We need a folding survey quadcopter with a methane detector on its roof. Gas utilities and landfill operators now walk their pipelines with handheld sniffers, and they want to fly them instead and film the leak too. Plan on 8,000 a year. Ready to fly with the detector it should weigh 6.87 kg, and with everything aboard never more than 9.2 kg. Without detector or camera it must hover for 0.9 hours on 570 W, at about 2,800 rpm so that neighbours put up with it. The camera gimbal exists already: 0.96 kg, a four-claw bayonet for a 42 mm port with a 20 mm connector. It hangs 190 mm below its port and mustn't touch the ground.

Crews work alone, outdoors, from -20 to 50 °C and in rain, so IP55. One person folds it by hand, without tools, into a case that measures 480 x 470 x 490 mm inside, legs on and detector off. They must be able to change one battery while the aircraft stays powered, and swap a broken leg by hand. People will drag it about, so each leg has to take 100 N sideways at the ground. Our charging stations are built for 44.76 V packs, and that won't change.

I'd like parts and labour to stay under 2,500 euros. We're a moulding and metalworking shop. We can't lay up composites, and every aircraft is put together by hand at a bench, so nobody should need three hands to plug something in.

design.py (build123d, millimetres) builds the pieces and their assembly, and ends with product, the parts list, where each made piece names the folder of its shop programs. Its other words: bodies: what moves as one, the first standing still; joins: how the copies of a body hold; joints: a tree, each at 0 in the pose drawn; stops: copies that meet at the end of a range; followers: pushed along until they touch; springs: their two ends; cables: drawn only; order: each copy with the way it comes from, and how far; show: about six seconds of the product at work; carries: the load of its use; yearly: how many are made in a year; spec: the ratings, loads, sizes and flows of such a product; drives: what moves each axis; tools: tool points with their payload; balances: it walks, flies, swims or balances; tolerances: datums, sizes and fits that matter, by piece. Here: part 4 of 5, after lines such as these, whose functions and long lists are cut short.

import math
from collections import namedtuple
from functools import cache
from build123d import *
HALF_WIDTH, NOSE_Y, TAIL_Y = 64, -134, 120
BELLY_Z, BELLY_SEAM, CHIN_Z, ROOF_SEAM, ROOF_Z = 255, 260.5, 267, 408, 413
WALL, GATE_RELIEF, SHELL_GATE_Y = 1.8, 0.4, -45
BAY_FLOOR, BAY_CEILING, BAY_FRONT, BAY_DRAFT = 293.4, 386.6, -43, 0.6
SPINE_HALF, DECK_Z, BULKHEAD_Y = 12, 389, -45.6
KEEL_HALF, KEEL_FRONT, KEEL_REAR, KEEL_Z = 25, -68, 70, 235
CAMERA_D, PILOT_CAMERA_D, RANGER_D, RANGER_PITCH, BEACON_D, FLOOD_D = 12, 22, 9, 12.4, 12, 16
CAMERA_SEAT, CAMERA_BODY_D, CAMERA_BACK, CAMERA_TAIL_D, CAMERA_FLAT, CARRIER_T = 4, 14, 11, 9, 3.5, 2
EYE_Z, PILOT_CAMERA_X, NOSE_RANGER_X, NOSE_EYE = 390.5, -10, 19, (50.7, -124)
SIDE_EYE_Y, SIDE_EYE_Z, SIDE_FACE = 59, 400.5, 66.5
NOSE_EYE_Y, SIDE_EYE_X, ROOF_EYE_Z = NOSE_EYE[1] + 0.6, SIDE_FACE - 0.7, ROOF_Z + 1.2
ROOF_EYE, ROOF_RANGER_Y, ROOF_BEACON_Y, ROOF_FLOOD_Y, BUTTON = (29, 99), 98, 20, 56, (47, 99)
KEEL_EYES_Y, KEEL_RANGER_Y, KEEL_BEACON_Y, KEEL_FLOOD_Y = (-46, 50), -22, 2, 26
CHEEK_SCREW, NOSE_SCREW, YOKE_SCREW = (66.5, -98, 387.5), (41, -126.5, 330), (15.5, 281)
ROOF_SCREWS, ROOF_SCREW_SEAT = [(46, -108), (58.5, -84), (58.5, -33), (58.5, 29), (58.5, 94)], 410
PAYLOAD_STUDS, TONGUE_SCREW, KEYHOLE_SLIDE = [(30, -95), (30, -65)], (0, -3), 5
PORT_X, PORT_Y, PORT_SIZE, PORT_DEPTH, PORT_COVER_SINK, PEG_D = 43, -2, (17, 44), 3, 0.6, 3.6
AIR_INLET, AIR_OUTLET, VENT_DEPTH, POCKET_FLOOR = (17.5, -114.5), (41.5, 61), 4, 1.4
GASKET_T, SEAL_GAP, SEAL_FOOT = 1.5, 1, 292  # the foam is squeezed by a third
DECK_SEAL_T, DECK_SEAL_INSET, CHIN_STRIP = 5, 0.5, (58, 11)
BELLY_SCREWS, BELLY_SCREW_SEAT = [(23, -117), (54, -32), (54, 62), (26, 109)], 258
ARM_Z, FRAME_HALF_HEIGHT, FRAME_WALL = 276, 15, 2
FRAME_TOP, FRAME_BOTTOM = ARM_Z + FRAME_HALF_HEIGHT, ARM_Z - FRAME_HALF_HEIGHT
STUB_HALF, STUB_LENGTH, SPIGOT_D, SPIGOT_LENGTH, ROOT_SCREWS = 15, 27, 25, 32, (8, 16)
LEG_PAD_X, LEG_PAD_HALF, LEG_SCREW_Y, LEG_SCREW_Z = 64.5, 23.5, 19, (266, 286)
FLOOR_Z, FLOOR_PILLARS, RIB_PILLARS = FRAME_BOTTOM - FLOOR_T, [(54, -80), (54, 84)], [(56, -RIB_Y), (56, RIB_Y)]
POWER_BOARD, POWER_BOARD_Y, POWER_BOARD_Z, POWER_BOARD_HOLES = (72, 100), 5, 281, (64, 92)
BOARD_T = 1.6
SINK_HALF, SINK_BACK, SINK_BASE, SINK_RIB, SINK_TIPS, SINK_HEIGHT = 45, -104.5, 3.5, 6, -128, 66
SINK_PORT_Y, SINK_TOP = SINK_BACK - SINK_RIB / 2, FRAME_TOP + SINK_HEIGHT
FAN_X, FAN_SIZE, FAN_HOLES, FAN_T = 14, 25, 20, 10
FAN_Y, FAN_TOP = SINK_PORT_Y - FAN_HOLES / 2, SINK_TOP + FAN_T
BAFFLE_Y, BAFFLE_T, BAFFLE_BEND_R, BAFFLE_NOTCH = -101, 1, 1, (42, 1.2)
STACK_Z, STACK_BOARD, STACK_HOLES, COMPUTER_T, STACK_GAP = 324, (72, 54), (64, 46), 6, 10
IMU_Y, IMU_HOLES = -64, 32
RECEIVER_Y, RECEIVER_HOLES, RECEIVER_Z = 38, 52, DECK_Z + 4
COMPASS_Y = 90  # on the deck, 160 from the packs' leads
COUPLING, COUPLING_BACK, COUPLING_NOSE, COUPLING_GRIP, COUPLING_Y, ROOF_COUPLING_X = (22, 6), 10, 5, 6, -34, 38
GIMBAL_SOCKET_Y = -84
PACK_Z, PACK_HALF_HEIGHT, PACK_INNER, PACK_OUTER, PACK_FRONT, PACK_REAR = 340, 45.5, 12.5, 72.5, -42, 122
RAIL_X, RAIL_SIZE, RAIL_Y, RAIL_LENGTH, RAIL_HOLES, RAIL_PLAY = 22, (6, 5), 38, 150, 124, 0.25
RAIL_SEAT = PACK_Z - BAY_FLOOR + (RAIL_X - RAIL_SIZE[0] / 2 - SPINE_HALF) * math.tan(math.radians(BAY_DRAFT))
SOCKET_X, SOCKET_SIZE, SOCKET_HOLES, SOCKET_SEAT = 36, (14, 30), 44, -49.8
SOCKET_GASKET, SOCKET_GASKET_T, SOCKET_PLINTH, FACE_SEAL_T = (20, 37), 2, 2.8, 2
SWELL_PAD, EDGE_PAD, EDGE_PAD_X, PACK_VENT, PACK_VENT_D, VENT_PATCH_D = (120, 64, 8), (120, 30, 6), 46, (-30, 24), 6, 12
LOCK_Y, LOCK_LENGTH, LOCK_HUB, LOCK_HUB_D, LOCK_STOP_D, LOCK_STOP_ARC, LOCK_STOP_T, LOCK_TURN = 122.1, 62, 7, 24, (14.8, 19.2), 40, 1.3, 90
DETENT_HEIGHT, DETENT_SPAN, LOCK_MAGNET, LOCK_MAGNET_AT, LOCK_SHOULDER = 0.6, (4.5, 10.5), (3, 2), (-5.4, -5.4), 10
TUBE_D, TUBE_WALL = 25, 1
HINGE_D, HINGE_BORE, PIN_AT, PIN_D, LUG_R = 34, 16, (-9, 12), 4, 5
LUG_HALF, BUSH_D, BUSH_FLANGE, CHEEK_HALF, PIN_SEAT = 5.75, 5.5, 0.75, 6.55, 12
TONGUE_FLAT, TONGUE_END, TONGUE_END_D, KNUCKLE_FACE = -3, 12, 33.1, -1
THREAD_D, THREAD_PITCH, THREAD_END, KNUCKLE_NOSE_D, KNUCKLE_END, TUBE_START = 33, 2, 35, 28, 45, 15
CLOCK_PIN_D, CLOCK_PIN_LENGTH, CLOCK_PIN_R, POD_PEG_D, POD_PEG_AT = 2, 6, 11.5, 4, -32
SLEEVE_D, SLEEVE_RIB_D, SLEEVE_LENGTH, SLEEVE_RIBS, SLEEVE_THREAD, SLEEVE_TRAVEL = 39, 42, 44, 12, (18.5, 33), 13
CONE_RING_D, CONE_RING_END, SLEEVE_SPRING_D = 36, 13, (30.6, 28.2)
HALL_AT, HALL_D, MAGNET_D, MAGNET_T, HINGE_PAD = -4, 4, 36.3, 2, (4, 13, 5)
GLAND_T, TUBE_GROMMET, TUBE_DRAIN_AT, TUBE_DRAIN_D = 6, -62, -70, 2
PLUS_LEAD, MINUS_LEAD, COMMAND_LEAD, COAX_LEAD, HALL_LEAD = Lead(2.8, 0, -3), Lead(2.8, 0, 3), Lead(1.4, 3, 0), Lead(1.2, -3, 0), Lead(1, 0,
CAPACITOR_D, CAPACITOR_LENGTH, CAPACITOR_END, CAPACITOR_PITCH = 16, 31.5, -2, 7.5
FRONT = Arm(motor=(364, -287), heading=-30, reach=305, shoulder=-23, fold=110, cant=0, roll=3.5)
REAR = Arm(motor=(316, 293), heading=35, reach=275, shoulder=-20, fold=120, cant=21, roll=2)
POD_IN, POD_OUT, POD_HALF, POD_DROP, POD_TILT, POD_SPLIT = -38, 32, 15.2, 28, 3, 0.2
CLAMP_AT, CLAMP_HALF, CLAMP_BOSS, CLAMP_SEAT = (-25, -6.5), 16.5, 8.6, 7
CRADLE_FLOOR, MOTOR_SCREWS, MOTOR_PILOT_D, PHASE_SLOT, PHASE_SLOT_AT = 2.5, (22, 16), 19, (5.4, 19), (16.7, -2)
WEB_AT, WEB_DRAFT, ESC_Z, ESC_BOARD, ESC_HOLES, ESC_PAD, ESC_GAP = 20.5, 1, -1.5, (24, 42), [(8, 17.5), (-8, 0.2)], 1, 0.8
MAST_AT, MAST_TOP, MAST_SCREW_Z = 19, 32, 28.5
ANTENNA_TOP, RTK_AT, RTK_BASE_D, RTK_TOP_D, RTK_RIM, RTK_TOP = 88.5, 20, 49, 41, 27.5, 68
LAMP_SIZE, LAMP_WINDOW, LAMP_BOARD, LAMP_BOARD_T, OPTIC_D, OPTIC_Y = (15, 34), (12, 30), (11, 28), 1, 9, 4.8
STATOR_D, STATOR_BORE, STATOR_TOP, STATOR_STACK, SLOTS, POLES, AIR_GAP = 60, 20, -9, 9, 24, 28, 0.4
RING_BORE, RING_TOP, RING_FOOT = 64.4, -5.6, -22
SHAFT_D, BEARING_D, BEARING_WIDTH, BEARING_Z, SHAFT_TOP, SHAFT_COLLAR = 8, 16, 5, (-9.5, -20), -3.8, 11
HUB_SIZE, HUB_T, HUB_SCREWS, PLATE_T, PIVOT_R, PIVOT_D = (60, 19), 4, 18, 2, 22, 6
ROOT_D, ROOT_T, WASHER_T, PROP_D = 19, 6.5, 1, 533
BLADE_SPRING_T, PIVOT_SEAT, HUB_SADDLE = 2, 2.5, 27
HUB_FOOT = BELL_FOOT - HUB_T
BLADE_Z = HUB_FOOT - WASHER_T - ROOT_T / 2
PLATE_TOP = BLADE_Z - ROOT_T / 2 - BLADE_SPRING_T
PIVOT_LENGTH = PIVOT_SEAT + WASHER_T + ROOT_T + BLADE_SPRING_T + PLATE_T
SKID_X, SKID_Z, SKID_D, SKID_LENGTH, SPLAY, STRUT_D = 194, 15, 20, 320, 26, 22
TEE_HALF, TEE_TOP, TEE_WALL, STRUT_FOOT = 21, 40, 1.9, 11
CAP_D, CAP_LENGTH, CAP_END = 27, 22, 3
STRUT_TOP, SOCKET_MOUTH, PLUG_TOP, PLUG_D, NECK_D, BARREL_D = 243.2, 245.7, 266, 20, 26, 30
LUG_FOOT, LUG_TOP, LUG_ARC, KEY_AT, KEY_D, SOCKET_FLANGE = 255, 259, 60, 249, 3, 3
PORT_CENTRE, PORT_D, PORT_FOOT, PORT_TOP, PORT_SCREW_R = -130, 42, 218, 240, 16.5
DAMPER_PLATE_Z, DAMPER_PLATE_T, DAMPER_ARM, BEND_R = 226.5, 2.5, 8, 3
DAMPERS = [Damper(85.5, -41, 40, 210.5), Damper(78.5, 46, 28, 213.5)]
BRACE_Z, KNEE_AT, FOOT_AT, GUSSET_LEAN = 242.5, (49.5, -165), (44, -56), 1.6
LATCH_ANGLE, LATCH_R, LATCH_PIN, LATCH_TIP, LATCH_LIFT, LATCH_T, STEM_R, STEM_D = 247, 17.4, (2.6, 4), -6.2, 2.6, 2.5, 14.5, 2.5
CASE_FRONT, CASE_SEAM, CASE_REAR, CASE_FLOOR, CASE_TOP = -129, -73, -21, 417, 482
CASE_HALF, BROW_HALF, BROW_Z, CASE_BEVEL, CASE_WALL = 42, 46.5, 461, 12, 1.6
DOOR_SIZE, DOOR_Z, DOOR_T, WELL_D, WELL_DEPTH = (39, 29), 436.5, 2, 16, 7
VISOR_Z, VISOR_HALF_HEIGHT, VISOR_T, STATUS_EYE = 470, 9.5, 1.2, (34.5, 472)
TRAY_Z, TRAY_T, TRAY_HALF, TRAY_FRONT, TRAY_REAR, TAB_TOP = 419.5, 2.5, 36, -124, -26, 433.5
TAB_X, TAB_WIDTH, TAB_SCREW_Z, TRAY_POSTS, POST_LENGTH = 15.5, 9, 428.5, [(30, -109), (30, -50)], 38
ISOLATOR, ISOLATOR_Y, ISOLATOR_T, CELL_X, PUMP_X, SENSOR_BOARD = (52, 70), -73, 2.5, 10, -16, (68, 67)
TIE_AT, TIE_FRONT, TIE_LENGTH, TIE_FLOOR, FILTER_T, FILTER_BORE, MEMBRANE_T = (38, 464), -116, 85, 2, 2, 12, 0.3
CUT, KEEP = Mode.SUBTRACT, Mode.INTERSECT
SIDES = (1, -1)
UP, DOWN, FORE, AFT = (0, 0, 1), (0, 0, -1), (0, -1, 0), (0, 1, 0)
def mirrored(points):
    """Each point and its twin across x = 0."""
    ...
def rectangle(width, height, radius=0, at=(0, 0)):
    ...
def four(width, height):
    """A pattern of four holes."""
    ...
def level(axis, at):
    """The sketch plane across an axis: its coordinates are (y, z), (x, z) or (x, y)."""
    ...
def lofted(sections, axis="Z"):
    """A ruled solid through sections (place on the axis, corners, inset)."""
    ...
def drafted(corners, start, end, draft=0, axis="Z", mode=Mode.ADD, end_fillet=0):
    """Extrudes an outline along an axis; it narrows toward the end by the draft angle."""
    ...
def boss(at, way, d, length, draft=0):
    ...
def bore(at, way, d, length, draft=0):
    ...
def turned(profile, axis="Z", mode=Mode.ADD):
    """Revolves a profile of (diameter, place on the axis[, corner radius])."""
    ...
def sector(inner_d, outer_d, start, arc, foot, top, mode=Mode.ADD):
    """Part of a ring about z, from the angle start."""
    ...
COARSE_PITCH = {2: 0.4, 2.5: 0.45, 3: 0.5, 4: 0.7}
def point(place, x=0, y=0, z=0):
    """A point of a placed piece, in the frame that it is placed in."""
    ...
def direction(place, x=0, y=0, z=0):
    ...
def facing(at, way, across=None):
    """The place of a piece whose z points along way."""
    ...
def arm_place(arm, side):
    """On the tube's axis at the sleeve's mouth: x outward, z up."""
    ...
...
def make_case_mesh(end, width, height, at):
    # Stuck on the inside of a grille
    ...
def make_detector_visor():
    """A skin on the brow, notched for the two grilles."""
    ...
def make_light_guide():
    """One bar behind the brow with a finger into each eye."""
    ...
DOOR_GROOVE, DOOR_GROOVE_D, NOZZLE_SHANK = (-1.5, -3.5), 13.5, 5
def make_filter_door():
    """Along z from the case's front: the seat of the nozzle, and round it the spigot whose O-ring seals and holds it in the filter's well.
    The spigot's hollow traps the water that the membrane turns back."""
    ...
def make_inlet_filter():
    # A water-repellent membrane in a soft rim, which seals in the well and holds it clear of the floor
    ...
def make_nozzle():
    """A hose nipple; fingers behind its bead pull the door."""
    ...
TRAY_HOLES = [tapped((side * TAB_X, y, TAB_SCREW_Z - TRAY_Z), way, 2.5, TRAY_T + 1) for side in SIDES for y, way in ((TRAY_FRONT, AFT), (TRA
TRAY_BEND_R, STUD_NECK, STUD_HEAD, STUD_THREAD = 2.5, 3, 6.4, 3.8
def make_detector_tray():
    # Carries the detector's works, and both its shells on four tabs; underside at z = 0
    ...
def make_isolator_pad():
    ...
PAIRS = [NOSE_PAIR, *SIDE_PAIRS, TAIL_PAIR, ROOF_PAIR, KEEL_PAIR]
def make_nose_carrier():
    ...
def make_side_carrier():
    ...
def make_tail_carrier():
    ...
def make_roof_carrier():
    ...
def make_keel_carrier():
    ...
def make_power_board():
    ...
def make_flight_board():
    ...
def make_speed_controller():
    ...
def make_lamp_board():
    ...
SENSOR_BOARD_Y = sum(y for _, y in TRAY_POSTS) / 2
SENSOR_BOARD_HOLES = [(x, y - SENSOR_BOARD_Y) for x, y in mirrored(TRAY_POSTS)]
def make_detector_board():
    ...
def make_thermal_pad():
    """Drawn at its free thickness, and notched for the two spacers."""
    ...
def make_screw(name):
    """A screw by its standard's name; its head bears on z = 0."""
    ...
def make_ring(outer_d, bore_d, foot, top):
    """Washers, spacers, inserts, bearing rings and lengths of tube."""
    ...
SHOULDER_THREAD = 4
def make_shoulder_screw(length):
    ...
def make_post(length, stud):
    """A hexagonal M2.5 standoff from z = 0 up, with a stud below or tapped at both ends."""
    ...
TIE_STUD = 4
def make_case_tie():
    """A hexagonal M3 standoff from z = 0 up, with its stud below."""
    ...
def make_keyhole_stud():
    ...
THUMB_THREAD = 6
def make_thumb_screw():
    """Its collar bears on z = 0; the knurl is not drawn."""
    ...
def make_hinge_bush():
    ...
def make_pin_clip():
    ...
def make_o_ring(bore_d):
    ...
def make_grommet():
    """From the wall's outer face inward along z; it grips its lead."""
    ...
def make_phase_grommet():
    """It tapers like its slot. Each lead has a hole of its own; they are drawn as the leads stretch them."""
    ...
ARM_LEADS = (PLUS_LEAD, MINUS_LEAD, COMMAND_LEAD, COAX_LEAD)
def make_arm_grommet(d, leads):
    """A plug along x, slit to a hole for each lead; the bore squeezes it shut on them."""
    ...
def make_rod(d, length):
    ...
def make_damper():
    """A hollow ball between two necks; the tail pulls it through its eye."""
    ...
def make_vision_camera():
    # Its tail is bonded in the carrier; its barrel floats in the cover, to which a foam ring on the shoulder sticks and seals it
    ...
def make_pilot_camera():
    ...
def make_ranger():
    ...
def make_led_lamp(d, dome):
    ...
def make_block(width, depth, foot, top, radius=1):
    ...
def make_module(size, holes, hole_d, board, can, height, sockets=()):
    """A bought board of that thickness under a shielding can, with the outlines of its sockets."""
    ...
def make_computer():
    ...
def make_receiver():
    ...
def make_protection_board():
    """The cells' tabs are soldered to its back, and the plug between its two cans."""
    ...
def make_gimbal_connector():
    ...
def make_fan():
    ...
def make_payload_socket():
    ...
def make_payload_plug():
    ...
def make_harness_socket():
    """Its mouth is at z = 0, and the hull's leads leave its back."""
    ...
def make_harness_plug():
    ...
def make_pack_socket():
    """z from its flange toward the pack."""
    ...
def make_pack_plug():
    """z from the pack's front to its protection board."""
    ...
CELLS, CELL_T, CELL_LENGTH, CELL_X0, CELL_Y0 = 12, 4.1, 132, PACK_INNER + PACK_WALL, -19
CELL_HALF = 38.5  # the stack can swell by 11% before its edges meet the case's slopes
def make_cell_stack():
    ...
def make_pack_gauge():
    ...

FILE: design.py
def make_stator():
    foot = STATOR_TOP - STATOR_STACK
    with BuildPart() as stator:
        turned([(STATOR_BORE, STATOR_TOP), (25, STATOR_TOP), (25, foot), (STATOR_BORE, foot)])
        turned([(35, STATOR_TOP), (39, STATOR_TOP), (39, foot), (35, foot)])
        with PolarLocations(0, 6):
            drafted(rectangle(6.4, 3.4, 0, (15, 0)), foot, STATOR_TOP)
        with PolarLocations(0, SLOTS):
            drafted(rectangle(10.4, 2.4, 0, (24.2, 0)), foot, STATOR_TOP)
            sector(STATOR_D - 2, STATOR_D, -6, 12, foot, STATOR_TOP)
            add(lofted([(x, rectangle(width, STATOR_STACK + 5, 1.8, (0, foot + STATOR_STACK / 2))) for x, width in ((19.8, 4.6), (28.4, 6.6))], "X"))
    return stator.part


def make_magnet_set():
    foot, top = STATOR_TOP - STATOR_STACK - 0.5, STATOR_TOP + 0.5
    with BuildPart() as magnets:
        turned([(RING_BORE - 2.6, top), (RING_BORE - 0.06, top), (RING_BORE - 0.06, top + 1.5), (RING_BORE - 2.6, top + 1.5)])
        with PolarLocations(0, POLES):
            sector(STATOR_D + 2 * AIR_GAP, RING_BORE - 0.06, 0, 0.85 * 360 / POLES, foot, top)
    return magnets.part


def make_radio_antenna():
    with BuildPart() as antenna:
        drafted(rectangle(7, 16, 1, (-4.2, 0)), 0, 2)
        drafted(rectangle(1.2, 15, 0, (-2, 0)), 2, 52)
    return antenna.part


def make_rtk_antenna():
    with BuildPart() as antenna:
        turned([(6, 0), (39, 0), (39, 1.6), (32, 1.6), (31, 30), (0, 30), (0, 3), (6, 3)])
    return antenna.part


CELL_INLET, CELL_OUTLET, PUMP_INLET, PUMP_OUTLET = (-CELL_X, -48.5, 12), (-18, 28, 12), (0, 16, 12), (0, 16, 21.5)
SPIGOT_BARB_D, BARB_D = 4.6, 3.5  # they stretch hoses of 4 and 3 mm bore by a sixth


def make_laser_cell():
    """Lies along y on the isolator pad."""
    with BuildPart() as cell:
        drafted(rectangle(28, 30, 9, (0, 15)), -33, 33, 0, "Y")
        drafted(rectangle(23, 25, 6.5, (0, 15)), -30.5, 30.5, 0, "Y", CUT)
        for barb, way, d, length in ((CELL_INLET, AFT, SPIGOT_BARB_D, 15.5), (CELL_OUTLET, (1, 0, 0), BARB_D, 4)):
            boss(barb, way, d, length)
            bore(barb, way, d - 1.5, length + 4)
    return cell.part


def make_pump():
    with BuildPart() as pump:
        drafted(rectangle(18, 22, 2), 0, 26)
        boss((0, -11, 10), FORE, 16, 24)
        for barb in (PUMP_INLET, PUMP_OUTLET):
            boss(barb, FORE, BARB_D, 5)
            bore(barb, FORE, 2, 12)
        bore((0, 3, 9), UP, 10, 15)
    return pump.part


HOSE_D, HOSE_BORE, HOSE_BEND = 4.5, 3, 8


def make_link_hose():
    """From the cell's outlet along -x, and round to the pump's inlet along -y."""
    with BuildPart() as hose:
        with BuildLine() as path:
            FilletPolyline((HOSE_BEND + 3.7, 0), (0, 0), (0, -18.7), radius=HOSE_BEND)
        with BuildSketch(level("X", HOSE_BEND + 3.7)):
            Circle(HOSE_D / 2)
            Circle(HOSE_BORE / 2, mode=CUT)
        sweep(path=path.line)
    return hose.part


# ================================================================ places of the copies
HERE = Location()
M3X6, M3X8, M3X12, M3X20 = "ISO7380 M3x6", "ISO7380 M3x8", "ISO4762 M3x12", "ISO4762 M3x20"
M25X6, M25X16, M2X6, TAP_SMALL, TAP_LARGE = "ISO7380 M2.5x6", "ISO4762 M2.5x16", "ISO4762 M2x6", "TAPPING 2.2x6.5", "TAPPING 2.9x13"
ALONG_X = Rot(Y=90)
ROTOR_ANGLES = (84, 90, 90, 88)

HINGES = [hinge_place(*corner) for corner in CORNERS]
PODS = [pod_place(*corner) for corner in CORNERS]
MOTORS = [pod * MOTOR_SEAT for pod in PODS]
ROTORS = [motor * Rot(Z=angle) for motor, angle in zip(MOTORS, ROTOR_ANGLES)]
ANTICLOCKWISE = (False, True, True, False)
PIVOTS = [rotor * Rot(Z=turn) * Pos(PIVOT_R, 0, 0) for rotor in ROTORS for turn in (0, 180)]
SLEEVES = [hinge * ALONG_X * Rot(Z=-90) for hinge in HINGES]
ESCS = [pod * WEB_FACE * Pos(0, 0, ESC_GAP) for pod in PODS]
LAMPS = [pod * Pos(POD_OUT + 0.1, 0, 0) * Rot(Y=-1.2) * facing((0, 0, 0), (1, 0, 0), AFT) for pod in PODS]
CAPACITORS = [pod * facing((CAPACITOR_END, 0, (CAPACITOR_D - TUBE_D) / 2 + TUBE_WALL + 0.03), (-1, 0, 0), AFT) for pod in PODS]
LEGS = [leg_place(side) for side in SIDES]
POWER = Pos(0, POWER_BOARD_Y, POWER_BOARD_Z) * Rot(Y=180)
COMPUTER = facing((0, SINK_BACK, STACK_Z), AFT, (-1, 0, 0))
FLIGHT = COMPUTER * Pos(0, 0, COMPUTER_T + STACK_GAP)
PORT = Pos(0, PORT_CENTRE, DAMPER_PLATE_Z)
PORT_LATCH = PORT * LATCH * Pos(0, 0, DAMPER_PLATE_T)
TRAY_TOP = TRAY_Z + TRAY_T
SENSOR = Pos(0, SENSOR_BOARD_Y, TRAY_TOP + POST_LENGTH)
CELL, PUMP = Pos(CELL_X, ISOLATOR_Y + 2, TRAY_TOP + ISOLATOR_T), Pos(PUMP_X, ISOLATOR_Y, TRAY_TOP + ISOLATOR_T)
DOOR = facing((0, CASE_FRONT, DOOR_Z), FORE, (1, 0, 0))
GROMMETS = [facing(point(PORT, *PORT_LEAD, PORT_TOP - DAMPER_PLATE_Z), DOWN), facing((DETECTOR_LEAD[0], CASE_REAR, DETECTOR_LEAD[1]), FORE)]
PAYLOAD_PORTS = [Pos(side * PORT_X, PORT_Y - 10, ROOF_Z - PORT_DEPTH) for side in SIDES]
GIMBAL_SOCKET = facing((0, GIMBAL_SOCKET_Y, BELLY_Z), DOWN, AFT)
ROOF_COUPLING, BELLY_COUPLING = (facing((x, COUPLING_Y, z), AFT, (1, 0, 0)) for x, z in ((ROOF_COUPLING_X, DECK_Z + COUPLING[1] / 2), (0, FLOOR_Z - COUPLING[1] / 2)))
FACE_SEAL = Pos(0, 0, bulkhead_face(SOCKET_X) - SOCKET_SEAT) * Rot(Y=-BAY_DRAFT)
CELLS_Y = CELL_Y0 + CELL_LENGTH / 2
SWELL_PAD_PLACE = facing((CELL_X0 + CELLS * CELL_T, CELLS_Y, 0), (1, 0, 0), AFT)
EDGE_PAD_PLACES = [facing((EDGE_PAD_X, CELLS_Y, end * CELL_HALF), (0, 0, end), AFT) for end in SIDES]
ARM_PLACES = [arm_place(*corner) for corner in CORNERS]
HINGE_PADS = [hinge * Pos(CHEEK_END + HINGE_PAD[0] / 2, TONGUE_FLAT + 0.3 + HINGE_PAD[1] / 2, fold_side(*corner) * (HINGE_BORE + HINGE_PAD[2]) / 2) for hinge, corner in zip(HINGES, CORNERS)]
TIES = [facing((x, TIE_FRONT, z), AFT, UP) for x, z in mirrored([TIE_AT])]

CAMERAS = [pair.place * Pos(end * pair.base / 2, 0, 0) for pair in PAIRS for end in SIDES]
CARRIERS = [pair.place * Pos(0, 0, -CAMERA_BACK - CARRIER_T) for pair in PAIRS]
PILOT_CAMERA = facing((PILOT_CAMERA_X, NOSE_Y - 0.3, EYE_Z), FORE, (1, 0, 0))
RANGERS = [
    facing((NOSE_RANGER_X, NOSE_Y - 2, EYE_Z), FORE, UP), *(facing((side * (SIDE_FACE - 1), 0, SIDE_EYE_Z), (side, 0, 0), AFT) for side in SIDES),
    facing((0, TAIL_Y, SIDE_EYE_Z), AFT, (1, 0, 0)), facing((0, ROOF_RANGER_Y, ROOF_EYE_Z), UP, (1, 0, 0)), facing((0, KEEL_RANGER_Y, KEEL_Z), DOWN, (1, 0, 0))]
RAILS = [Pos(side * RAIL_X, RAIL_Y, PACK_Z - end * RAIL_SEAT) * Rot(Y=90 - 90 * end) for end in SIDES for side in SIDES]
ROOT_SCREW_PLACES = [stub_place(*corner) * facing((0, -back, end * FRAME_HALF_HEIGHT), (0, 0, end)) for corner in CORNERS for back in ROOT_SCREWS for end in SIDES]


def up(points, z):
    """Screws driven downward."""
    return [Pos(x, y, z) for x, y in points]


def down(points, z):
    """Screws driven upward."""
    return [Pos(x, y, z) * Rot(X=180) for x, y in points]


def each(places, offsets):
    return [place * offset for place in places for offset in offsets]


def copies(part, places):
    return [place * part for place in places]


if __name__ == "__main__":
    m3x6, m3x8, m25x6, tap_small = make_screw(M3X6), make_screw(M3X8), make_screw(M25X6), make_screw(TAP_SMALL)
    assembly = Compound(children=[
        HERE * make_centre_frame(),  # Centre frame-1
        HERE * make_body_shell(),  # Body shell-1
        *copies(make_seam_strip(), [Pos(side * (HALF_WIDTH - WALL / 2), 0, 0) for side in SIDES]),  # Seam strip
        HERE * make_nose_cover(),  # Nose cover-1
        Pos(0, 0, FRAME_TOP) * make_deck_seal(),  # Deck seal-1
        Pos(0, NOSE_Y + DECK_SEAL_INSET + CHIN_STRIP[1] / 2, FRAME_TOP) * make_block(*CHIN_STRIP, -DECK_SEAL_T, 0, 0),  # Chin strip-1
        HERE * make_roof(),  # Roof-1
        Pos(0, 0, ROOF_SEAM) * make_roof_gasket(),  # Roof gasket-1
        *copies(make_block(27, 21, -0.2, 0), up(mirrored([AIR_INLET]), ROOF_Z - VENT_DEPTH - POCKET_FLOOR)),  # Inlet mesh
        *copies(make_block(18, 47, -0.2, 0), up(mirrored([AIR_OUTLET]), ROOF_Z - VENT_DEPTH - POCKET_FLOOR)),  # Outlet mesh
        Pos(0, 0, FLOOR_Z) * make_floor_plate(),  # Floor plate-1
        *copies(m3x6, down(FLOOR_SCREWS, FLOOR_Z)),  # Floor screw
        HERE * make_belly_cover(),  # Belly cover-1
        *copies(make_grommet(), GROMMETS),  # Lead grommet
        *copies(make_port_cover(), [Pos(side * PORT_X, PORT_Y, ROOF_Z) * Rot(Z=90 - 90 * side) for side in SIDES]),  # Port cover
        *copies(make_battery_rail(), RAILS),  # Battery rail
        *copies(m3x8, down(RAIL_SCREWS, FRAME_UNDERSIDE)),  # Lower rail screw
        *copies(m3x6, up(RAIL_SCREWS, DECK_Z)),  # Upper rail screw
        *copies(make_screw(TAP_LARGE), [facing(at, FORE) for at in mirrored([CHEEK_SCREW])]),  # Cheek screw
        *copies(make_screw(M3X20), [facing(at, FORE) for at in mirrored([NOSE_SCREW])]),  # Nose screw
        *copies(tap_small, up(ALL_ROOF_SCREWS, ROOF_SCREW_SEAT)),  # Roof screw
        *copies(m3x8, down(mirrored(BELLY_SCREWS), BELLY_SCREW_SEAT)),  # Belly screw
        *copies(make_ring(4, 3, -4, 0), [Pos(at) for at in ROOF_INSERTS]),  # Payload insert
        HERE * make_heat_sink(),  # Heat sink-1
        *copies(m3x8, down(SINK_SCREWS, FRAME_UNDERSIDE)),  # Sink screw
        *copies(make_fan(), up(mirrored([(FAN_X, FAN_Y)]), SINK_TOP)),  # Fan
        HERE * make_fan_baffle(),  # Fan baffle-1
        *copies(make_screw(M25X16), up(FAN_SCREWS, FAN_TOP + BAFFLE_T)),  # Fan screw
        COMPUTER * make_computer(),  # Vision and radio computer-1
        *copies(make_post(STACK_GAP, COMPUTER_T + 3), each([COMPUTER], up(four(*STACK_HOLES), COMPUTER_T))),  # Stack post
        FLIGHT * make_flight_board(),  # Flight board-1
        *copies(m25x6, each([FLIGHT], up(four(*STACK_HOLES), BOARD_T))),  # Stack screw
        Pos(0, IMU_Y, FRAME_TOP) * make_module((IMU_HOLES + 7, 24), mirrored([(IMU_HOLES / 2, 0)]), 3.2, 2, (24, 24), 16),  # Inertial unit-1
        *copies(m3x6, up(IMU_SCREWS, FRAME_TOP + 2)),  # Inertial unit screw
        POWER * make_power_board(),  # Power board-1
        *copies(m3x6, down(POWER_SCREWS, POWER_BOARD_Z - BOARD_T)),  # Power board screw
        Pos(0, RECEIVER_Y, RECEIVER_Z) * make_receiver(),  # RTK receiver-1
        Pos(0, COMPASS_Y, RECEIVER_Z) * make_module((RECEIVER_HOLES + 7, 12), mirrored([(RECEIVER_HOLES / 2, 0)]), 2.6, BOARD_T, (28, 8), 3.4),  # Compass-1
        *copies(tap_small, up(DECK_SCREWS, RECEIVER_Z + BOARD_T)),  # Deck screw
        *copies(make_vision_camera(), CAMERAS),  # Vision camera
        CARRIERS[0] * make_nose_carrier(),  # Nose carrier-1
        *copies(make_side_carrier(), CARRIERS[1:3]),  # Side carrier
        CARRIERS[3] * make_tail_carrier(),  # Tail carrier-1
        CARRIERS[4] * make_roof_carrier(),  # Roof carrier-1
        CARRIERS[5] * make_keel_carrier(),  # Keel carrier-1
        *copies(make_ranger(), RANGERS),  # Infrared ranger
        PILOT_CAMERA * make_pilot_camera(),  # Pilot camera-1
        *copies(make_led_lamp(BEACON_D, 5), [Pos(0, ROOF_BEACON_Y, ROOF_Z + 3), facing((0, KEEL_BEACON_Y, KEEL_Z + 2), DOWN)]),  # Beacon
        *copies(make_led_lamp(FLOOD_D, 1.5), [Pos(0, ROOF_FLOOD_Y, ROOF_Z + 3), facing((0, KEEL_FLOOD_Y, KEEL_Z + 1), DOWN)]),  # Auxiliary lamp
        Pos(*BUTTON, ROOF_Z) * make_led_lamp(10, 1),  # Power button-1
        *copies(make_payload_socket(), [*PAYLOAD_PORTS, GIMBAL_SOCKET]),  # Payload socket
        *copies(make_harness_socket(), [ROOF_COUPLING, BELLY_COUPLING]),  # Harness socket
        *copies(make_harness_plug(), [ROOF_COUPLING, BELLY_COUPLING]),  # Harness plug
        *copies(make_pack_socket(), PACK_SOCKETS),  # Pack socket
        *copies(make_socket_gasket(), each(PACK_SOCKETS, [Pos(0, 0, SOCKET_PLINTH)])),  # Socket gasket
        *copies(make_pack_face_seal(), each(PACK_SOCKETS, [FACE_SEAL])),  # Pack face seal
        *copies(tap_small, [facing((x, y - 2, z), FORE) for x, y, z in SOCKET_SCREWS]),  # Socket screw
        LOCK * make_battery_lock(),  # Battery lock-1
        LOCK * make_ring(5, 4, -4, 0),  # Lock insert-1
        LOCK * Pos(*LOCK_MAGNET_AT, 0.1) * make_rod(*LOCK_MAGNET),  # Battery lock magnet-1
        LOCK * Pos(*LOCK_MAGNET_AT, -7.2) * make_rod(HALL_D, 7),  # Battery lock sensor-1
        LOCK * make_ring(10, 7, LOCK_HUB, LOCK_SHOULDER),  # Lock spring-1
        LOCK * Pos(0, 0, LOCK_SHOULDER) * make_shoulder_screw(LOCK_SHOULDER),  # Lock screw-1
        *copies(make_pack_case(), PACKS),  # Pack case
        *copies(make_pack_lid(), PACKS),  # Pack lid
        *copies(make_cell_stack(), PACKS),  # Battery cells
        *copies(make_swell_pad(), each(PACKS, [SWELL_PAD_PLACE])),  # Swell pad
        *copies(make_cell_edge_pad(), each(PACKS, EDGE_PAD_PLACES)),  # Cell edge pad
        *copies(make_ring(VENT_PATCH_D, 0, 0, 0.25), each(PACKS, [VENT])),  # Pack vent
        *copies(make_protection_board(), each(PACKS, [facing((39, CELL_Y0, 0), FORE, (1, 0, 0))])),  # Pack protection board
        *copies(make_pack_plug(), each(PACKS, [facing((SOCKET_X, PACK_FRONT, 0), AFT, (-1, 0, 0))])),  # Pack plug
        *copies(make_pack_gauge(), each(PACKS, [GAUGE_PLACE])),  # Pack gauge
        *copies(make_front_root(), HINGES[:2]),  # Front arm root
        *copies(make_rear_root(), HINGES[2:]),  # Rear arm root
        *copies(make_stub_cover(), [stub_place(*corner) for corner in CORNERS]),  # Stub cover
        *copies(m3x6, ROOT_SCREW_PLACES),  # Root screw
        *copies(make_rod(HALL_D, 7), each(HINGES, [facing((HALL_AT, 0.2 - HINGE_D / 2, 0), AFT)])),  # Lock sensor
        *copies(make_arm_grommet(HINGE_BORE + 1, (*ARM_LEADS, HALL_LEAD)), [place * Pos(arm.shoulder - SPIGOT_LENGTH + 1, 0, 0) for place, (arm, _) in zip(ARM_PLACES, CORNERS)]),  # Root cable grommet
        *copies(make_block(*HINGE_PAD[:2], -HINGE_PAD[2] / 2, HINGE_PAD[2] / 2, 0), HINGE_PADS),  # Hinge pad
        *copies(make_knuckle(), HINGES),  # Knuckle
        *copies(make_rod(CLOCK_PIN_D, CLOCK_PIN_LENGTH), each(HINGES, [Pos(KNUCKLE_STEP + 0.2, -CLOCK_PIN_R, 0) * ALONG_X])),  # Tube pin
        *copies(make_hinge_bush(), each(HINGES, [facing((*PIN_AT, end * LUG_HALF), (0, 0, end)) for end in SIDES])),  # Hinge bush
        *copies(make_hinge_pin(), each(HINGES, up([PIN_AT], PIN_SEAT))),  # Hinge pin
        *copies(make_pin_clip(), each(HINGES, [Pos(*PIN_AT, PIN_SEAT + PIN_GROOVE[1] + 0.02) * Rot(Z=-90)])),  # Pin clip

        *copies(make_lock_sleeve(), SLEEVES),  # Lock sleeve
        *copies(make_cone_ring(), SLEEVES),  # Cone ring
        *copies(make_ring(*SLEEVE_SPRING_D, THREAD_END, SLEEVE_LIP), SLEEVES),  # Sleeve spring
        *copies(make_ring(MAGNET_D, HINGE_D + 0.4, 0, MAGNET_T), SLEEVES),  # Lock magnet
        *copies(make_arm_tube(FRONT), PODS[:2]),  # Front arm tube
        *copies(make_arm_tube(REAR), PODS[2:]),  # Rear arm tube
        *copies(make_arm_grommet(TUBE_D - 2 * TUBE_WALL + 1.7, ARM_LEADS), [place * Pos(arm.reach + TUBE_GROMMET - GLAND_T, 0, 0) for place, (arm, _) in zip(ARM_PLACES, CORNERS)]),  # Tube cable grommet
        *copies(make_rod(CAPACITOR_D, CAPACITOR_LENGTH), CAPACITORS),  # Link capacitor
        *copies(make_pod_cradle(), PODS),  # Pod cradle
        *copies(make_pod_seal(), PODS),  # Pod seal
        *copies(make_phase_grommet(), each(MOTORS, [Pos(*PHASE_SLOT_AT, 0)])),  # Phase lead grommet
        *copies(make_pod_cap(), PODS),  # Pod cap
        *copies(make_screw(M3X12), each(PODS, up(CLAMP_SCREWS, CLAMP_SEAT))),  # Clamp screw
        *copies(make_thermal_pad(), each(PODS, [WEB_FACE])),  # Thermal pad
        *copies(make_ring(4.5, 2.2, 0, ESC_GAP), each(each(PODS, [WEB_FACE]), up(ESC_HOLES, 0))),  # Controller spacer
        *copies(make_speed_controller(), ESCS),  # Speed controller
        *copies(make_screw(M2X6), each(ESCS, up(ESC_HOLES, BOARD_T))),  # Controller screw
        *copies(make_lamp_lens(), LAMPS),  # Lamp lens
        *copies(make_lamp_board(), each(LAMPS, [Pos(0, 0, -2.5 - LAMP_BOARD_T)])),  # Lamp board
        *copies(make_radio_antenna(), each(PODS[:2], [Pos(MAST_AT, 0, MAST_TOP)])),  # Radio antenna
        *copies(make_antenna_cover(), PODS[:2]),  # Antenna cover
        *copies(tap_small, each(PODS[:2], [facing((ANTENNA_SCREW_SEAT, 0, MAST_SCREW_Z), (-1, 0, 0))])),  # Antenna screw
        *copies(make_rtk_base(), each(PODS[2:], [Pos(RTK_AT, 0, 0)])),  # RTK base
        *copies(make_rtk_antenna(), each(PODS[2:], [Pos(RTK_AT, 0, MAST_TOP)])),  # RTK antenna
        *copies(make_rtk_cap(), each(PODS[2:], [Pos(RTK_AT, 0, 0)])),  # RTK cap
        *copies(make_motor_base(), MOTORS),  # Motor base
        *copies(m3x8, each(MOTORS, up(four(*MOTOR_SCREWS), CRADLE_FLOOR))),  # Motor screw
        *copies(make_stator(), MOTORS),  # Stator
        *copies(make_ring(BEARING_D, 11, 0, BEARING_WIDTH), each(MOTORS, [Pos(0, 0, z) for z in BEARING_Z])),  # Bearing outer ring
        *copies(make_ring(10.6, SHAFT_D, 0, BEARING_WIDTH), each(ROTORS, [Pos(0, 0, z) for z in BEARING_Z])),  # Bearing inner ring
        *copies(make_ring(10.5, SHAFT_D + 0.1, BEARING_Z[0] + BEARING_WIDTH, SHAFT_TOP), ROTORS),  # Bearing wave washer
        *copies(make_rotor_shaft(), ROTORS),  # Rotor shaft
        *copies(make_motor_bell(), ROTORS),  # Motor bell
        *copies(make_rotor_ring(), ROTORS),  # Rotor ring
        *copies(make_magnet_set(), ROTORS),  # Rotor magnets
        *copies(make_balance_putty(), ROTORS),  # Balance putty
        *copies(make_ring(11, 3.7, 0, 0.8), each(ROTORS, [Pos(0, 0, SHAFT_TOP)])),  # Shaft washer
        *copies(m3x6, each(ROTORS, [Pos(0, 0, SHAFT_TOP + 0.8)])),  # Shaft screw
        *copies(make_propeller_hub(), each(ROTORS, [Pos(0, 0, HUB_FOOT)])),  # Propeller hub
        *copies(m3x8, each(ROTORS, down(mirrored([(HUB_SCREWS / 2, 0)]), HUB_FOOT))),  # Hub screw
        *copies(make_ring(15, 6.2, -WASHER_T, 0), each(PIVOTS, [Pos(0, 0, HUB_FOOT)])),  # Blade washer
        *copies(make_blade_cw(), each(PIVOTS[:2] + PIVOTS[6:], [Pos(0, 0, BLADE_Z)])),  # Clockwise blade
        *copies(make_blade_ccw(), each(PIVOTS[2:6], [Pos(0, 0, BLADE_Z)])),  # Anticlockwise blade
        *copies(make_ring(10, 7, 0, BLADE_SPRING_T), each(PIVOTS, [Pos(0, 0, PLATE_TOP)])),  # Blade wave spring
        *copies(make_hub_plate(), each(ROTORS, [Pos(0, 0, PLATE_TOP - PLATE_T)])),  # Hub plate
        *copies(make_shoulder_screw(PIVOT_LENGTH), each(PIVOTS, down([(0, 0)], PLATE_TOP - PLATE_T))),  # Pivot screw
        *copies(make_leg_socket(), LEGS),  # Leg socket
        *copies(m3x8, [facing((side * (LEG_PAD_X + SOCKET_FLANGE), y, z), (side, 0, 0)) for side in SIDES for y, z in LEG_SCREWS]),  # Leg screw
        *copies(make_leg_plug(), LEGS),  # Leg plug
        *copies(make_ring(KEY_D + 0.04, 1.8, 0, 24), each(LEGS, [Pos(-12, 0, KEY_AT) * ALONG_X])),  # Leg pin
        *copies(make_o_ring(STRUT_D), each(LEGS, [Pos(0, 0, (STRUT_TOP + COLLAR_FLOOR) / 2)])),  # Collar O-ring
        *copies(make_leg_collar(), LEGS),  # Leg collar
        *copies(make_ring(STRUT_D, STRUT_D - 2 * TUBE_WALL, STRUT_FOOT, STRUT_TOP), LEGS),  # Strut tube
        *copies(make_skid_tee(), LEGS),  # Skid tee
        *copies(make_ring(SKID_D, SKID_D - 2 * TUBE_WALL, CAP_END - SKID_LENGTH / 2, SKID_LENGTH / 2 - CAP_END), each(LEGS, [Rot(X=90)])),  # Skid tube
        *copies(make_skid_cap(), [facing((side * SKID_X, end * SKID_LENGTH / 2, SKID_Z), (0, end, 0), (-end, 0, 0)) for side in SIDES for end in SIDES]),  # Skid cap
        HERE * make_gimbal_bracket(),  # Gimbal bracket-1
        *copies(make_screw(M3X12), [facing((x, NOSE_Y - YOKE_T, z), FORE) for x, z in mirrored([YOKE_SCREW])]),  # Yoke screw
        *copies(make_screw("ISO4762 M3x14"), down(mirrored([FOOT_AT]), BELLY_Z - FOOT_T)),  # Foot screw
        *copies(make_damper(), [damper_place(damper, side) for damper in DAMPERS for side in SIDES]),  # Damping ball
        PORT * make_damper_plate(),  # Damper plate-1
        PORT * Pos(0, 0, DAMPER_PLATE_T) * make_port_housing(),  # Port housing-1
        PORT * make_port_ring(),  # Port ring-1
        PORT * Pos(0, 0, -5) * make_gimbal_connector(),  # Gimbal connector-1
        GIMBAL_SOCKET * make_payload_plug(),  # Gimbal plug-1
        PORT_LATCH * make_port_latch(),  # Port latch-1
        PORT_LATCH * Pos(STEM_R, 0, LATCH_T) * make_latch_spring(),  # Latch spring-1
        HERE * make_safety_loop(),  # Safety loop-1
        *copies(make_screw("TAPPING 2.2x9.5"), each([PORT], down(PORT_SCREWS, RING_SCREW_SEAT))),  # Port screw
        *copies(make_keyhole_stud(), up(mirrored(PAYLOAD_STUDS), ROOF_Z)),  # Keyhole stud
        Pos(0, 0, TRAY_Z) * make_detector_tray(),  # Detector tray-1
        Pos(*TONGUE_SCREW, TRAY_TOP) * make_thumb_screw(),  # Tray screw-1
        Pos(0, ISOLATOR_Y, TRAY_TOP) * make_isolator_pad(),  # Isolator pad-1
        CELL * make_laser_cell(),  # Laser cell-1
        PUMP * make_pump(),  # Sampling pump-1
        CELL * facing(CELL_INLET, FORE) * make_ring(6, 4, -12, 0),  # Inlet hose-1
        CELL * Pos(CELL_OUTLET) * Pos(-HOSE_BEND, 0, 0) * make_link_hose(),  # Link hose-1
        PUMP * facing(PUMP_OUTLET, AFT) * make_ring(HOSE_D, HOSE_BORE, -4.7, 36),  # Exhaust hose-1
        *copies(make_post(POST_LENGTH, 0), up(mirrored(TRAY_POSTS), TRAY_TOP)),  # Tray post
        *copies(m25x6, down(mirrored(TRAY_POSTS), TRAY_Z)),  # Post screw
        SENSOR * make_detector_board(),  # Detector board-1
        *copies(m25x6, each([SENSOR], up(SENSOR_BOARD_HOLES, BOARD_T))),  # Detector board screw
        HERE * make_detector_front(),  # Detector front shell-1
        HERE * make_detector_rear(),  # Detector rear shell-1
        level("Y", CASE_SEAM + SEAL_GAP).location * make_case_gasket(),  # Case gasket-1
        HERE * make_case_mesh(CASE_FRONT, 50, 23, (0, VISOR_Z)),  # Brow mesh-1
        HERE * make_case_mesh(CASE_FRONT, 9, 25, (35, 438)),  # Left vent mesh-1
        HERE * make_case_mesh(CASE_FRONT, 9, 25, (-35, 438)),  # Right vent mesh-1
        HERE * make_case_mesh(CASE_REAR, 50, 15, (0, VISOR_Z)),  # Rear mesh-1
        HERE * make_detector_visor(),  # Detector visor-1
        HERE * make_light_guide(),  # Light guide-1
        *copies(make_block(11.9, 5.4, -4, 0), [facing((side * (BROW_HALF - 0.3), *STATUS_LAMP), (side, 0, 0), AFT) for side in SIDES]),  # Status lamp
        *copies(m25x6, [facing((side * TAB_X, y, TAB_SCREW_Z), way) for y, way in ((CASE_FRONT + CASE_SCREW_SEAT, FORE), (CASE_REAR - CASE_SCREW_SEAT, AFT)) for side in SIDES]),  # Case screw
        *copies(make_ring(4, 3, -4, 0), TIES),  # Tie insert
        *copies(make_case_tie(), TIES),  # Case tie
        *copies(m3x6, each(TIES, [Pos(0, 0, TIE_LENGTH + TIE_FLOOR)])),  # Tie screw
        DOOR * Pos(0, 0, -WELL_DEPTH) * make_inlet_filter(),  # Inlet filter-1
        DOOR * make_filter_door(),  # Filter door-1
        DOOR * Pos(0, 0, DOOR_T) * make_nozzle(),  # Nozzle-1
        DOOR * Pos(0, 0, sum(DOOR_GROOVE) / 2) * make_o_ring(DOOR_GROOVE_D),  # Door O-ring-1
        PAYLOAD_PORTS[0] * make_payload_plug(),  # Detector plug-1
    ])


# ================================================================ the product
def xyz(vector):
    return [round(v, 4) for v in vector]


def named(piece, *numbers):
    return [f"{piece}-{n}" for n in numbers]


def of(piece, k, count=1):
    """The copies that belong to the k-th corner, leg or pack, counted from 0."""
    return named(piece, *range(k * count + 1, (k + 1) * count + 1))


def one(piece, k=0):
    return f"{piece}-{k + 1}"


def thread(d, start, end, male=False, pitch=None):
    return {"male": male, "d": d, "pitch": pitch or COARSE_PITCH[d], "from": xyz(start), "to": xyz(end)}


def threads(holes):
    return [thread(h.d, h.at, Vector(h.at) + Vector(h.along) * h.thread) for h in holes if h.thread]


def made(folder, material, finish, **more):
    return {"folder": folder, "material": material, "finish": finish, **more}


def bought(name, grams, finish="black plastic", material=None, **more):
    return {"bought": name, "grams": grams, "finish": finish, **({"material": material} if material else {}), **more}


def screws(standard, *names):
    # each machine screw comes with a locking patch, which its standard's name can't say
    return {name: {"bought": standard, "finish": "black zinc flake"} for name in names}


def shoulder_screw(length):
    return bought(f"low-head precision shoulder screw 6 x {length:g}, M4, with locking patch", round(1.4 + 0.22 * length, 1), "blackened steel", "stainless steel 304",
                  threads=[thread(4, (0, 0, -length), (0, 0, -length - SHOULDER_THREAD), True)])


def carbon_tube(d, length, ends=""):
    return bought(f"roll-wrapped carbon fibre tube {d} x {d - 2 * TUBE_WALL} x {length:.0f}{ends}", round(math.pi * (d - TUBE_WALL) * TUBE_WALL * length * 0.00155), "#303032 plastic", "carbon fibre")


GREY, DARK, WHITE = "#58585a plastic", "#323234 plastic", "#f0f0f0 plastic"
GREY_PAINT, DARK_PAINT = "#58585a paint", "#323234 paint"
NYLON, BLEND, PACK_PLASTIC, CASTING, BAR = "PA6-GF30", "PC-ABS", "PC-ABS V0", "aluminium A380", "aluminium 6061-T6"
STRONG_BAR, EXTRUSION, SHEET = "aluminium 7075-T6", "aluminium 6063-T6", "aluminium 5052-H32"
MOTOR_KIT = "frameless brushless outrunner motor 6009, 24 slots, 28 magnets, 130 rpm/V, 50 V 650 W"
SPRING_STEEL, CASE_MESH = "stainless spring steel 301", "self-adhesive water-repellent vent mesh, cut to fit"

PIECES = {
    "Centre frame": made("centre_frame", CASTING, GREY_PAINT, threads=threads([*FRAME_HOLES, *LEG_HOLES])),
    "Floor plate": made("floor_plate", SHEET, "aluminium"),
    "Fan baffle": made("fan_baffle", SHEET, "aluminium"),
    **{f"{where} carrier": made(f"{where.lower()}_carrier", SHEET, "aluminium") for where in ("Nose", "Side", "Tail", "Roof", "Keel")},
    "Stub cover": made("stub_cover", BLEND, GREY),
    "Body shell": made("body_shell", NYLON, GREY),
    "Nose cover": made("nose_cover", BLEND, GREY),
    "Roof": made("roof", BLEND, GREY),
    "Roof gasket": made("roof_gasket", "foam", "dark grey foam"),
    **{name: made(name.lower().replace(" ", "_"), "foam", "dark grey foam") for name in ("Deck seal", "Socket gasket", "Pack face seal", "Swell pad", "Cell edge pad")},
    "Belly cover": made("belly_cover", BLEND, GREY),
    "Port cover": made("port_cover", "silicone", "dark grey rubber"),
    "Battery rail": made("battery_rail", EXTRUSION, "black anodised aluminium", threads=threads(RAIL_TAPS)),
    "Heat sink": made("heat_sink", EXTRUSION, "black anodised aluminium", threads=threads(SINK_HOLES)),
    "Battery lock": made("battery_lock", NYLON, DARK),
    "Pack case": made("pack_case", PACK_PLASTIC, DARK),
    "Pack lid": made("pack_lid", PACK_PLASTIC, DARK),
    "Front arm root": made("front_root", BAR, GREY_PAINT, threads=threads(root_holes(FRONT))),
    "Rear arm root": made("rear_root", BAR, GREY_PAINT, threads=threads(root_holes(REAR))),
    "Knuckle": made("knuckle", BAR, GREY_PAINT, threads=[thread(THREAD_D, (THREAD_END, 0, 0), (KNUCKLE_STEP, 0, 0), True, THREAD_PITCH)]),
    "Hinge pin": made("hinge_pin", "stainless steel 420", "stainless steel"),
    "Lock sleeve": made("lock_sleeve", NYLON, DARK, threads=[thread(THREAD_D, (0, 0, SLEEVE_THREAD[0]), (0, 0, SLEEVE_THREAD[1]), False, THREAD_PITCH)]),
    "Cone ring": made("cone_ring", BAR, "black anodised aluminium"),
    "Pod cradle": made("pod_cradle", CASTING, DARK_PAINT, threads=threads(CRADLE_HOLES)),
    "Pod cap": made("pod_cap", NYLON, DARK),
    "Thermal pad": made("thermal_pad", "silicone", "grey rubber"),
    "Lamp lens": made("lamp_lens", "PC", "clear"),
    "Antenna cover": made("antenna_cover", "PC", DARK),
    "RTK base": made("rtk_base", "PC", DARK),
    "RTK cap": made("rtk_cap", "PC", DARK),
    "Motor base": made("motor_base", CASTING, DARK_PAINT, threads=threads(BASE_HOLES)),
    "Motor bell": made("motor_bell", CASTING, DARK_PAINT, threads=threads(BELL_HOLES)),
    "Rotor ring": made("rotor_ring", "mild steel S235", DARK_PAINT),
    "Rotor shaft": made("rotor_shaft", "stainless steel 303", "stainless steel", threads=threads([SHAFT_HOLE])),
    "Propeller hub": made("propeller_hub", STRONG_BAR, "black anodised aluminium", threads=threads(HUB_HOLES)),
    "Hub plate": made("hub_plate", SHEET, "black anodised aluminium"),
    "Clockwise blade": made("blade_cw", NYLON, DARK),
    "Anticlockwise blade": made("blade_ccw", NYLON, DARK),
    "Leg socket": made("leg_socket", CASTING, GREY_PAINT),
    "Leg plug": made("leg_plug", BAR, "black anodised aluminium"),
    "Leg collar": made("leg_collar", NYLON, DARK),
    "Skid tee": made("skid_tee", NYLON, DARK),
    "Skid cap": made("skid_cap", "rubber EPDM", "#323234 rubber"),
    "Gimbal bracket": made("gimbal_bracket", NYLON, DARK),
    "Damper plate": made("damper_plate", SHEET, "black anodised aluminium"),
    "Port housing": made("port_housing", NYLON, DARK),
    "Port ring": made("port_ring", NYLON, DARK),
    "Port latch": made("port_latch", NYLON, DARK),
    "Latch spring": made("latch_spring", "stainless steel 304", "stainless steel"),
    "Case gasket": made("case_gasket", "foam", "white foam"),
    "Detector tray": made("detector_tray", SHEET, "black anodised aluminium", threads=threads(TRAY_HOLES)),
    "Isolator pad": made("isolator_pad", "foam", "black foam"),
    "Detector front shell": made("detector_front", BLEND, WHITE),
    "Detector rear shell": made("detector_rear", BLEND, "#e8821e plastic"),
    "Detector visor": made("detector_visor", BLEND, WHITE),
    "Light guide": made("light_guide", "PC", "#14287a plastic"),
    "Filter door": made("filter_door", BLEND, WHITE),
    "Power board": made("power_board", "FR4", "green"),
    "Flight board": made("flight_board", "FR4", "green"),
    "Speed controller": made("speed_controller", "FR4", "green"),
    "Lamp board": made("lamp_board", "FR4", "black"),
    "Detector board": made("detector_board", "FR4", "green"),
    **screws(M3X6, "Upper rail screw", "Inertial unit screw", "Power board screw", "Root screw", "Shaft screw", "Floor screw", "Tie screw"),
    **screws(M3X8, "Lower rail screw", "Belly screw", "Sink screw", "Motor screw", "Hub screw", "Leg screw"),
    **screws(M3X12, "Clamp screw", "Yoke screw"),
    **screws(M25X6, "Stack screw", "Post screw", "Detector board screw", "Case screw"),
    **screws(TAP_SMALL, "Roof screw", "Deck screw", "Socket screw", "Antenna screw"),
    **screws(TAP_LARGE, "Cheek screw"), **screws(M3X20, "Nose screw"), **screws(M25X16, "Fan screw"), **screws(M2X6, "Controller screw"),
    **screws("ISO4762 M3x14", "Foot screw"), **screws("TAPPING 2.2x9.5", "Port screw"),
    "Payload insert": {"bought": "INSERT M3x4"}, "Tie insert": {"bought": "INSERT M3x4"}, "Lock insert": {"bought": "INSERT M4x4"},
    "Lock spring": bought("crest-to-crest wave spring 7 x 10, free height 5.3, 25 N at 3", 0.3, "stainless steel", SPRING_STEEL),
    # 0.04 N m of friction holds a blade's weight (0.028), and lets the rotor fling it to within half a degree of its line
    "Blade wave spring": bought("crest-to-crest wave spring with shim ends 7 x 10, free height 4, solid 1, 18 N at 2", 0.2, "stainless steel", SPRING_STEEL),
    "Sleeve spring": bought("crest-to-crest wave spring with shim ends 28.2 x 30.6, free height 7.3, solid 3.6, 100 N at 5", 2.8, "stainless steel", SPRING_STEEL),
    "Battery lock magnet": {"bought": "MAGNET 3x2"}, "Tube pin": {"bought": "ISO2338 2x6"},
    "Pin clip": {"bought": "DIN6799 3.2", "finish": "stainless steel"}, "Lock magnet": bought("bonded neodymium ring magnet 36.3 x 34.4 x 2", 1.3),
    "Leg pin": bought("slotted spring pin ISO 8752 3 x 24", 0.8, "stainless steel", SPRING_STEEL),
    "Collar O-ring": {"bought": "ORING 22x1.5"}, "Door O-ring": {"bought": "ORING 13.5x1.5"},
    "Bearing outer ring": {"bought": "BEARING 688"}, "Bearing inner ring": {"bought": "BEARING 688"},  # 688ZZ; balls and shields are not drawn
    "Bearing wave washer": bought("two-turn wave spring washer 8.1 x 10.5, free height 1.6, 20 N at 0.7", 0.1, "stainless steel", SPRING_STEEL),
    "Pivot screw": shoulder_screw(PIVOT_LENGTH), "Lock screw": shoulder_screw(LOCK_SHOULDER),
    "Shaft washer": bought("large washer DIN 9021 3.7 x 11 x 0.8", 0.5, "stainless steel", "stainless steel 304"),
    "Blade washer": bought("nylon shim washer 6.2 x 15 x 1", 0.2, "white plastic", "PA6"),
    "Hinge bush": bought("flanged polymer plain bush 4 x 5.5 x 5", 0.2, "grey plastic", "acetal (POM)"),
    "Stack post": bought("hexagon standoff M2.5 x 10, male-female", 1.4, "brass", "brass C360",
                         threads=[thread(2.5, (0, 0, STACK_GAP), (0, 0, STACK_GAP - 6)), thread(2.5, (0, 0, 0), (0, 0, -COMPUTER_T - 3), True)]),
    "Tray post": bought("hexagon standoff M2.5 x 38", 1.7, "aluminium", BAR, threads=[thread(2.5, (0, 0, POST_LENGTH), (0, 0, POST_LENGTH - 6)), thread(2.5, (0, 0, 0), (0, 0, 6))]),
    "Case tie": bought("hexagon standoff M3 x 85, male-female", 4.9, "aluminium", BAR,
                       threads=[thread(3, (0, 0, TIE_LENGTH), (0, 0, TIE_LENGTH - 7)), thread(3, (0, 0, 0), (0, 0, -TIE_STUD), True)]),
    "Controller spacer": bought("self-adhesive spacer washer 2.2 x 4.5 x 0.8", 0.1, "stainless steel", "stainless steel 304"),
    "Tray screw": bought("knurled thumb screw M3 x 6, head 12 x 7.5, with locking patch", 5, "stainless steel", "stainless steel 303", threads=[thread(3, (0, 0, 0), (0, 0, -THUMB_THREAD), True)]),
    "Keyhole stud": bought("keyhole standoff M3 x 6.5 for 2.5 sheet", 2.2, "stainless steel", "stainless steel 303", threads=[thread(3, (0, 0, 0), (0, 0, -STUD_THREAD), True)]),
    "Nozzle": bought("hexagon hose nipple with bead for 6 mm hose", 0.8, "aluminium", BAR),
    "Safety loop": bought("loop of 1 mm stainless wire rope, crimped, 500 N", 0.5, "stainless steel", "stainless steel 304"),
    "Seam strip": bought("self-adhesive closed-cell foam strip 1.8 x 1.5", 0.1, "dark grey foam", "foam"),
    "Chin strip": bought("self-adhesive closed-cell foam strip 11 x 5", 0.5, "dark grey foam", "foam"),
    "Hinge pad": bought("self-adhesive closed-cell foam strip 5 x 4", 0.1, "dark grey foam", "foam"),
    "Pack vent": bought("self-adhesive vent patch 12, ePTFE on a polyester backing, lifts off at 0.2 bar", 0.1, "white plastic"),
    "Balance putty": bought("two-part epoxy balancing putty", 0.1, "blue plastic"),
    "Pod seal": bought("form-in-place silicone gasket", 0.1, "black rubber", "silicone"),
    **dict.fromkeys(("Brow mesh", "Left vent mesh", "Right vent mesh", "Rear mesh"), bought(CASE_MESH, 0.1)),
    "Link capacitor": bought("low-ESR electrolytic capacitor 1000 uF 63 V, 16 x 31.5, 3 A ripple, with leads", 10),
    # The arms' lowest modes, 40 to 60 Hz, lie within the rotors' speeds, as with any such tube. So bells and propellers are balanced, which leaves under 0.6 N
    # to excite them, and the flight controller filters each rotor's frequency out of the inertial unit's signal
    **{f"{end} arm tube": carbon_tube(TUBE_D, tube_length(arm), ", 100 GPa along, drilled and notched") for end, arm in (("Front", FRONT), ("Rear", REAR))},
    "Strut tube": carbon_tube(STRUT_D, STRUT_TOP - STRUT_FOOT), "Skid tube": carbon_tube(SKID_D, SKID_LENGTH - 2 * CAP_END),
    "Damping ball": bought("gimbal damping ball 15 mm, 60 Shore A, 500 g", 2, "#323234 rubber", "silicone"),
    "Root cable grommet": bought("slit five-hole cable sealing grommet 17 x 6, holes 0.3 under the leads", 1.4, "black rubber", "silicone"),
    "Tube cable grommet": bought("slit four-hole cable sealing grommet 24.7 x 6, holes 0.3 under the leads", 3.1, "black rubber", "silicone"),
    "Phase lead grommet": bought("tapered three-hole cable sealing grommet for a slot 5.4 x 19, holes 0.3 under the leads", 0.5, "black rubber", "silicone"),
    "Lead grommet": bought("cable grommet for a 6 mm hole, bore 2.2", 0.2, "black rubber", "silicone"),
    "Inlet mesh": bought("self-adhesive water-repellent vent mesh 27 x 21", 0.1), "Outlet mesh": bought("self-adhesive water-repellent vent mesh 18 x 47", 0.1),
    "Stator": bought(MOTOR_KIT, 135, "copper"), "Rotor magnets": bought(MOTOR_KIT, 24, "nickel"),
    **dict.fromkeys(("Lock sensor", "Battery lock sensor"), bought("potted Hall switch 4 x 7, 5 V", 0.4)),
    "Radio antenna": bought("dipole antenna 2.4 and 5.8 GHz with coaxial lead", 3, "green"),
    "RTK antenna": bought("active helical GNSS antenna L1/L2, 5 V", 16, "copper"),
    "Fan": bought("fan 25 x 10, 5 V 0.6 W", 7),
    "Vision and radio computer": bought("vision and radio module in a shielded case, with three payload ports (USB and UART), 12 V 14 W", 62, "aluminium"),
    "Inertial unit": bought("dual IMU and barometer unit on silicone isolators, 5 V", 32, "aluminium"), "Compass": bought("dual compass module, 5 V", 3, "green"),
    "RTK receiver": bought("dual-antenna RTK receiver and sensor hub, 5 V 2 W", 22, "green"),

    "Vision camera": bought("stereo vision camera module 12 mm with self-adhesive foam seal, 3.3 V", 2.5),
    "Infrared ranger": bought("infrared time-of-flight ranger 8 m, 5 V", 2.5),
    "Pilot camera": bought("pilot camera 1080p, 142 degrees, 5 V", 14),
    "Beacon": bought("LED beacon 12 V 1 W", 2, "clear"), "Auxiliary lamp": bought("LED lamp 12 V 2 W", 3, "clear"),
    "Power button": bought("sealed push button 10 mm", 1.5, GREY),
    "Payload socket": bought("sealed USB-C socket", 1.5), "Detector plug": bought("USB-C plug", 2), "Gimbal plug": bought("angled USB-C plug", 2),
    "Harness socket": bought("sealed, keyed and latching in-line socket, 24-way, 3 A", 2), "Harness plug": bought("sealed, keyed and latching in-line plug, 24-way, 3 A", 1.5),
    "Pack socket": bought("keyed blade battery socket 60 V 60 A with signal contacts", 14), "Pack plug": bought("keyed blade battery plug 60 V 60 A with signal contacts, board mount", 18),
    "Battery cells": bought("lithium-ion battery, 12 pouch cells with 100 W heater foil, thermal cut-out and thermistor, 44.76 V 5.88 Ah", 1180, "aluminium"),
    "Pack protection board": bought("12-cell protection and balancing board 60 A with fuse, hot-swap switch and precharge", 36, "green"),
    "Pack gauge": bought("membrane panel with button and four LEDs", 2, DARK),
    "Gimbal connector": bought("spring-pin gimbal connector 20 mm", 5),
    "Laser cell": bought("multipass methane cell with laser, photodiode and Peltier stage, 5 V 2 W", 125, "aluminium"),
    "Sampling pump": bought("diaphragm gas pump 12 V 1 W", 34),
    "Inlet filter": bought("hydrophobic PTFE membrane filter disc, 1 micron, water entry 0.5 bar, in a silicone rim 16.5 x 2", 0.3, "white rubber", "silicone"),
    "Inlet hose": bought("silicone hose 4 x 6, 12 long", 0.3, "white rubber", "silicone"),
    "Link hose": bought("silicone hose 3 x 4.5, 27 long", 0.3, "white rubber", "silicone"),
    "Exhaust hose": bought("silicone hose 3 x 4.5, 41 long", 0.4, "white rubber", "silicone"),
    "Status lamp": bought("LED indicator 12 x 5.5, 5 V", 0.4),
}

CORNER_NAMES, SIDE_NAMES = ("front left", "front right", "rear left", "rear right"), ("left", "right")
ROOTS = named("Front arm root", 1, 2) + named("Rear arm root", 1, 2)
TUBES = named("Front arm tube", 1, 2) + named("Rear arm tube", 1, 2)
BLADES = named("Clockwise blade", 1, 2) + named("Anticlockwise blade", 1, 2, 3, 4) + named("Clockwise blade", 3, 4)
AERIALS = [[one("Radio antenna", k), one("Antenna cover", k), one("Antenna screw", k)] for k in (0, 1)] + [[one("RTK base", k), one("RTK antenna", k), one("RTK cap", k)] for k in (0, 1)]
PACK_PIECES = ("Pack case", "Pack lid", "Battery cells", "Pack protection board", "Pack plug", "Pack gauge", "Swell pad", "Pack vent")
BODIES, JOINS, JOINTS, STOPS, DRIVES = {"frame": ["Centre frame-1"]}, [], [], [], []


def gather(k, **counts):
    return [copy for piece, count in counts.items() for copy in of(piece.replace("_", " "), k, count)]


def join(how, host, *guests):
    JOINS.extend([guest, host, how] for guest in guests)


def joint(name, kind, on, place, **more):
    JOINTS.append({"name": name, "type": kind, "on": on, "moves": name, "at": xyz(place.position), "axis": xyz(direction(place, z=1)), **more})


def stop(name, at, first, second):
    STOPS.append({"joint": name, "at": at, "between": [first, second]})


UNSCREWED = 360 * SLEEVE_TRAVEL / THREAD_PITCH


def freed(k):
    """Before an arm folds, its sleeve is unscrewed and its blades are laid along it. A folded rear arm has passed its highest point, and rests on its stop."""
    return {f"{CORNER_NAMES[k]} sleeve": UNSCREWED, **blades_laid(k)}


def blades_laid(k):
    return {f"{CORNER_NAMES[k]} blade 1": -80, f"{CORNER_NAMES[k]} blade 2": 80}
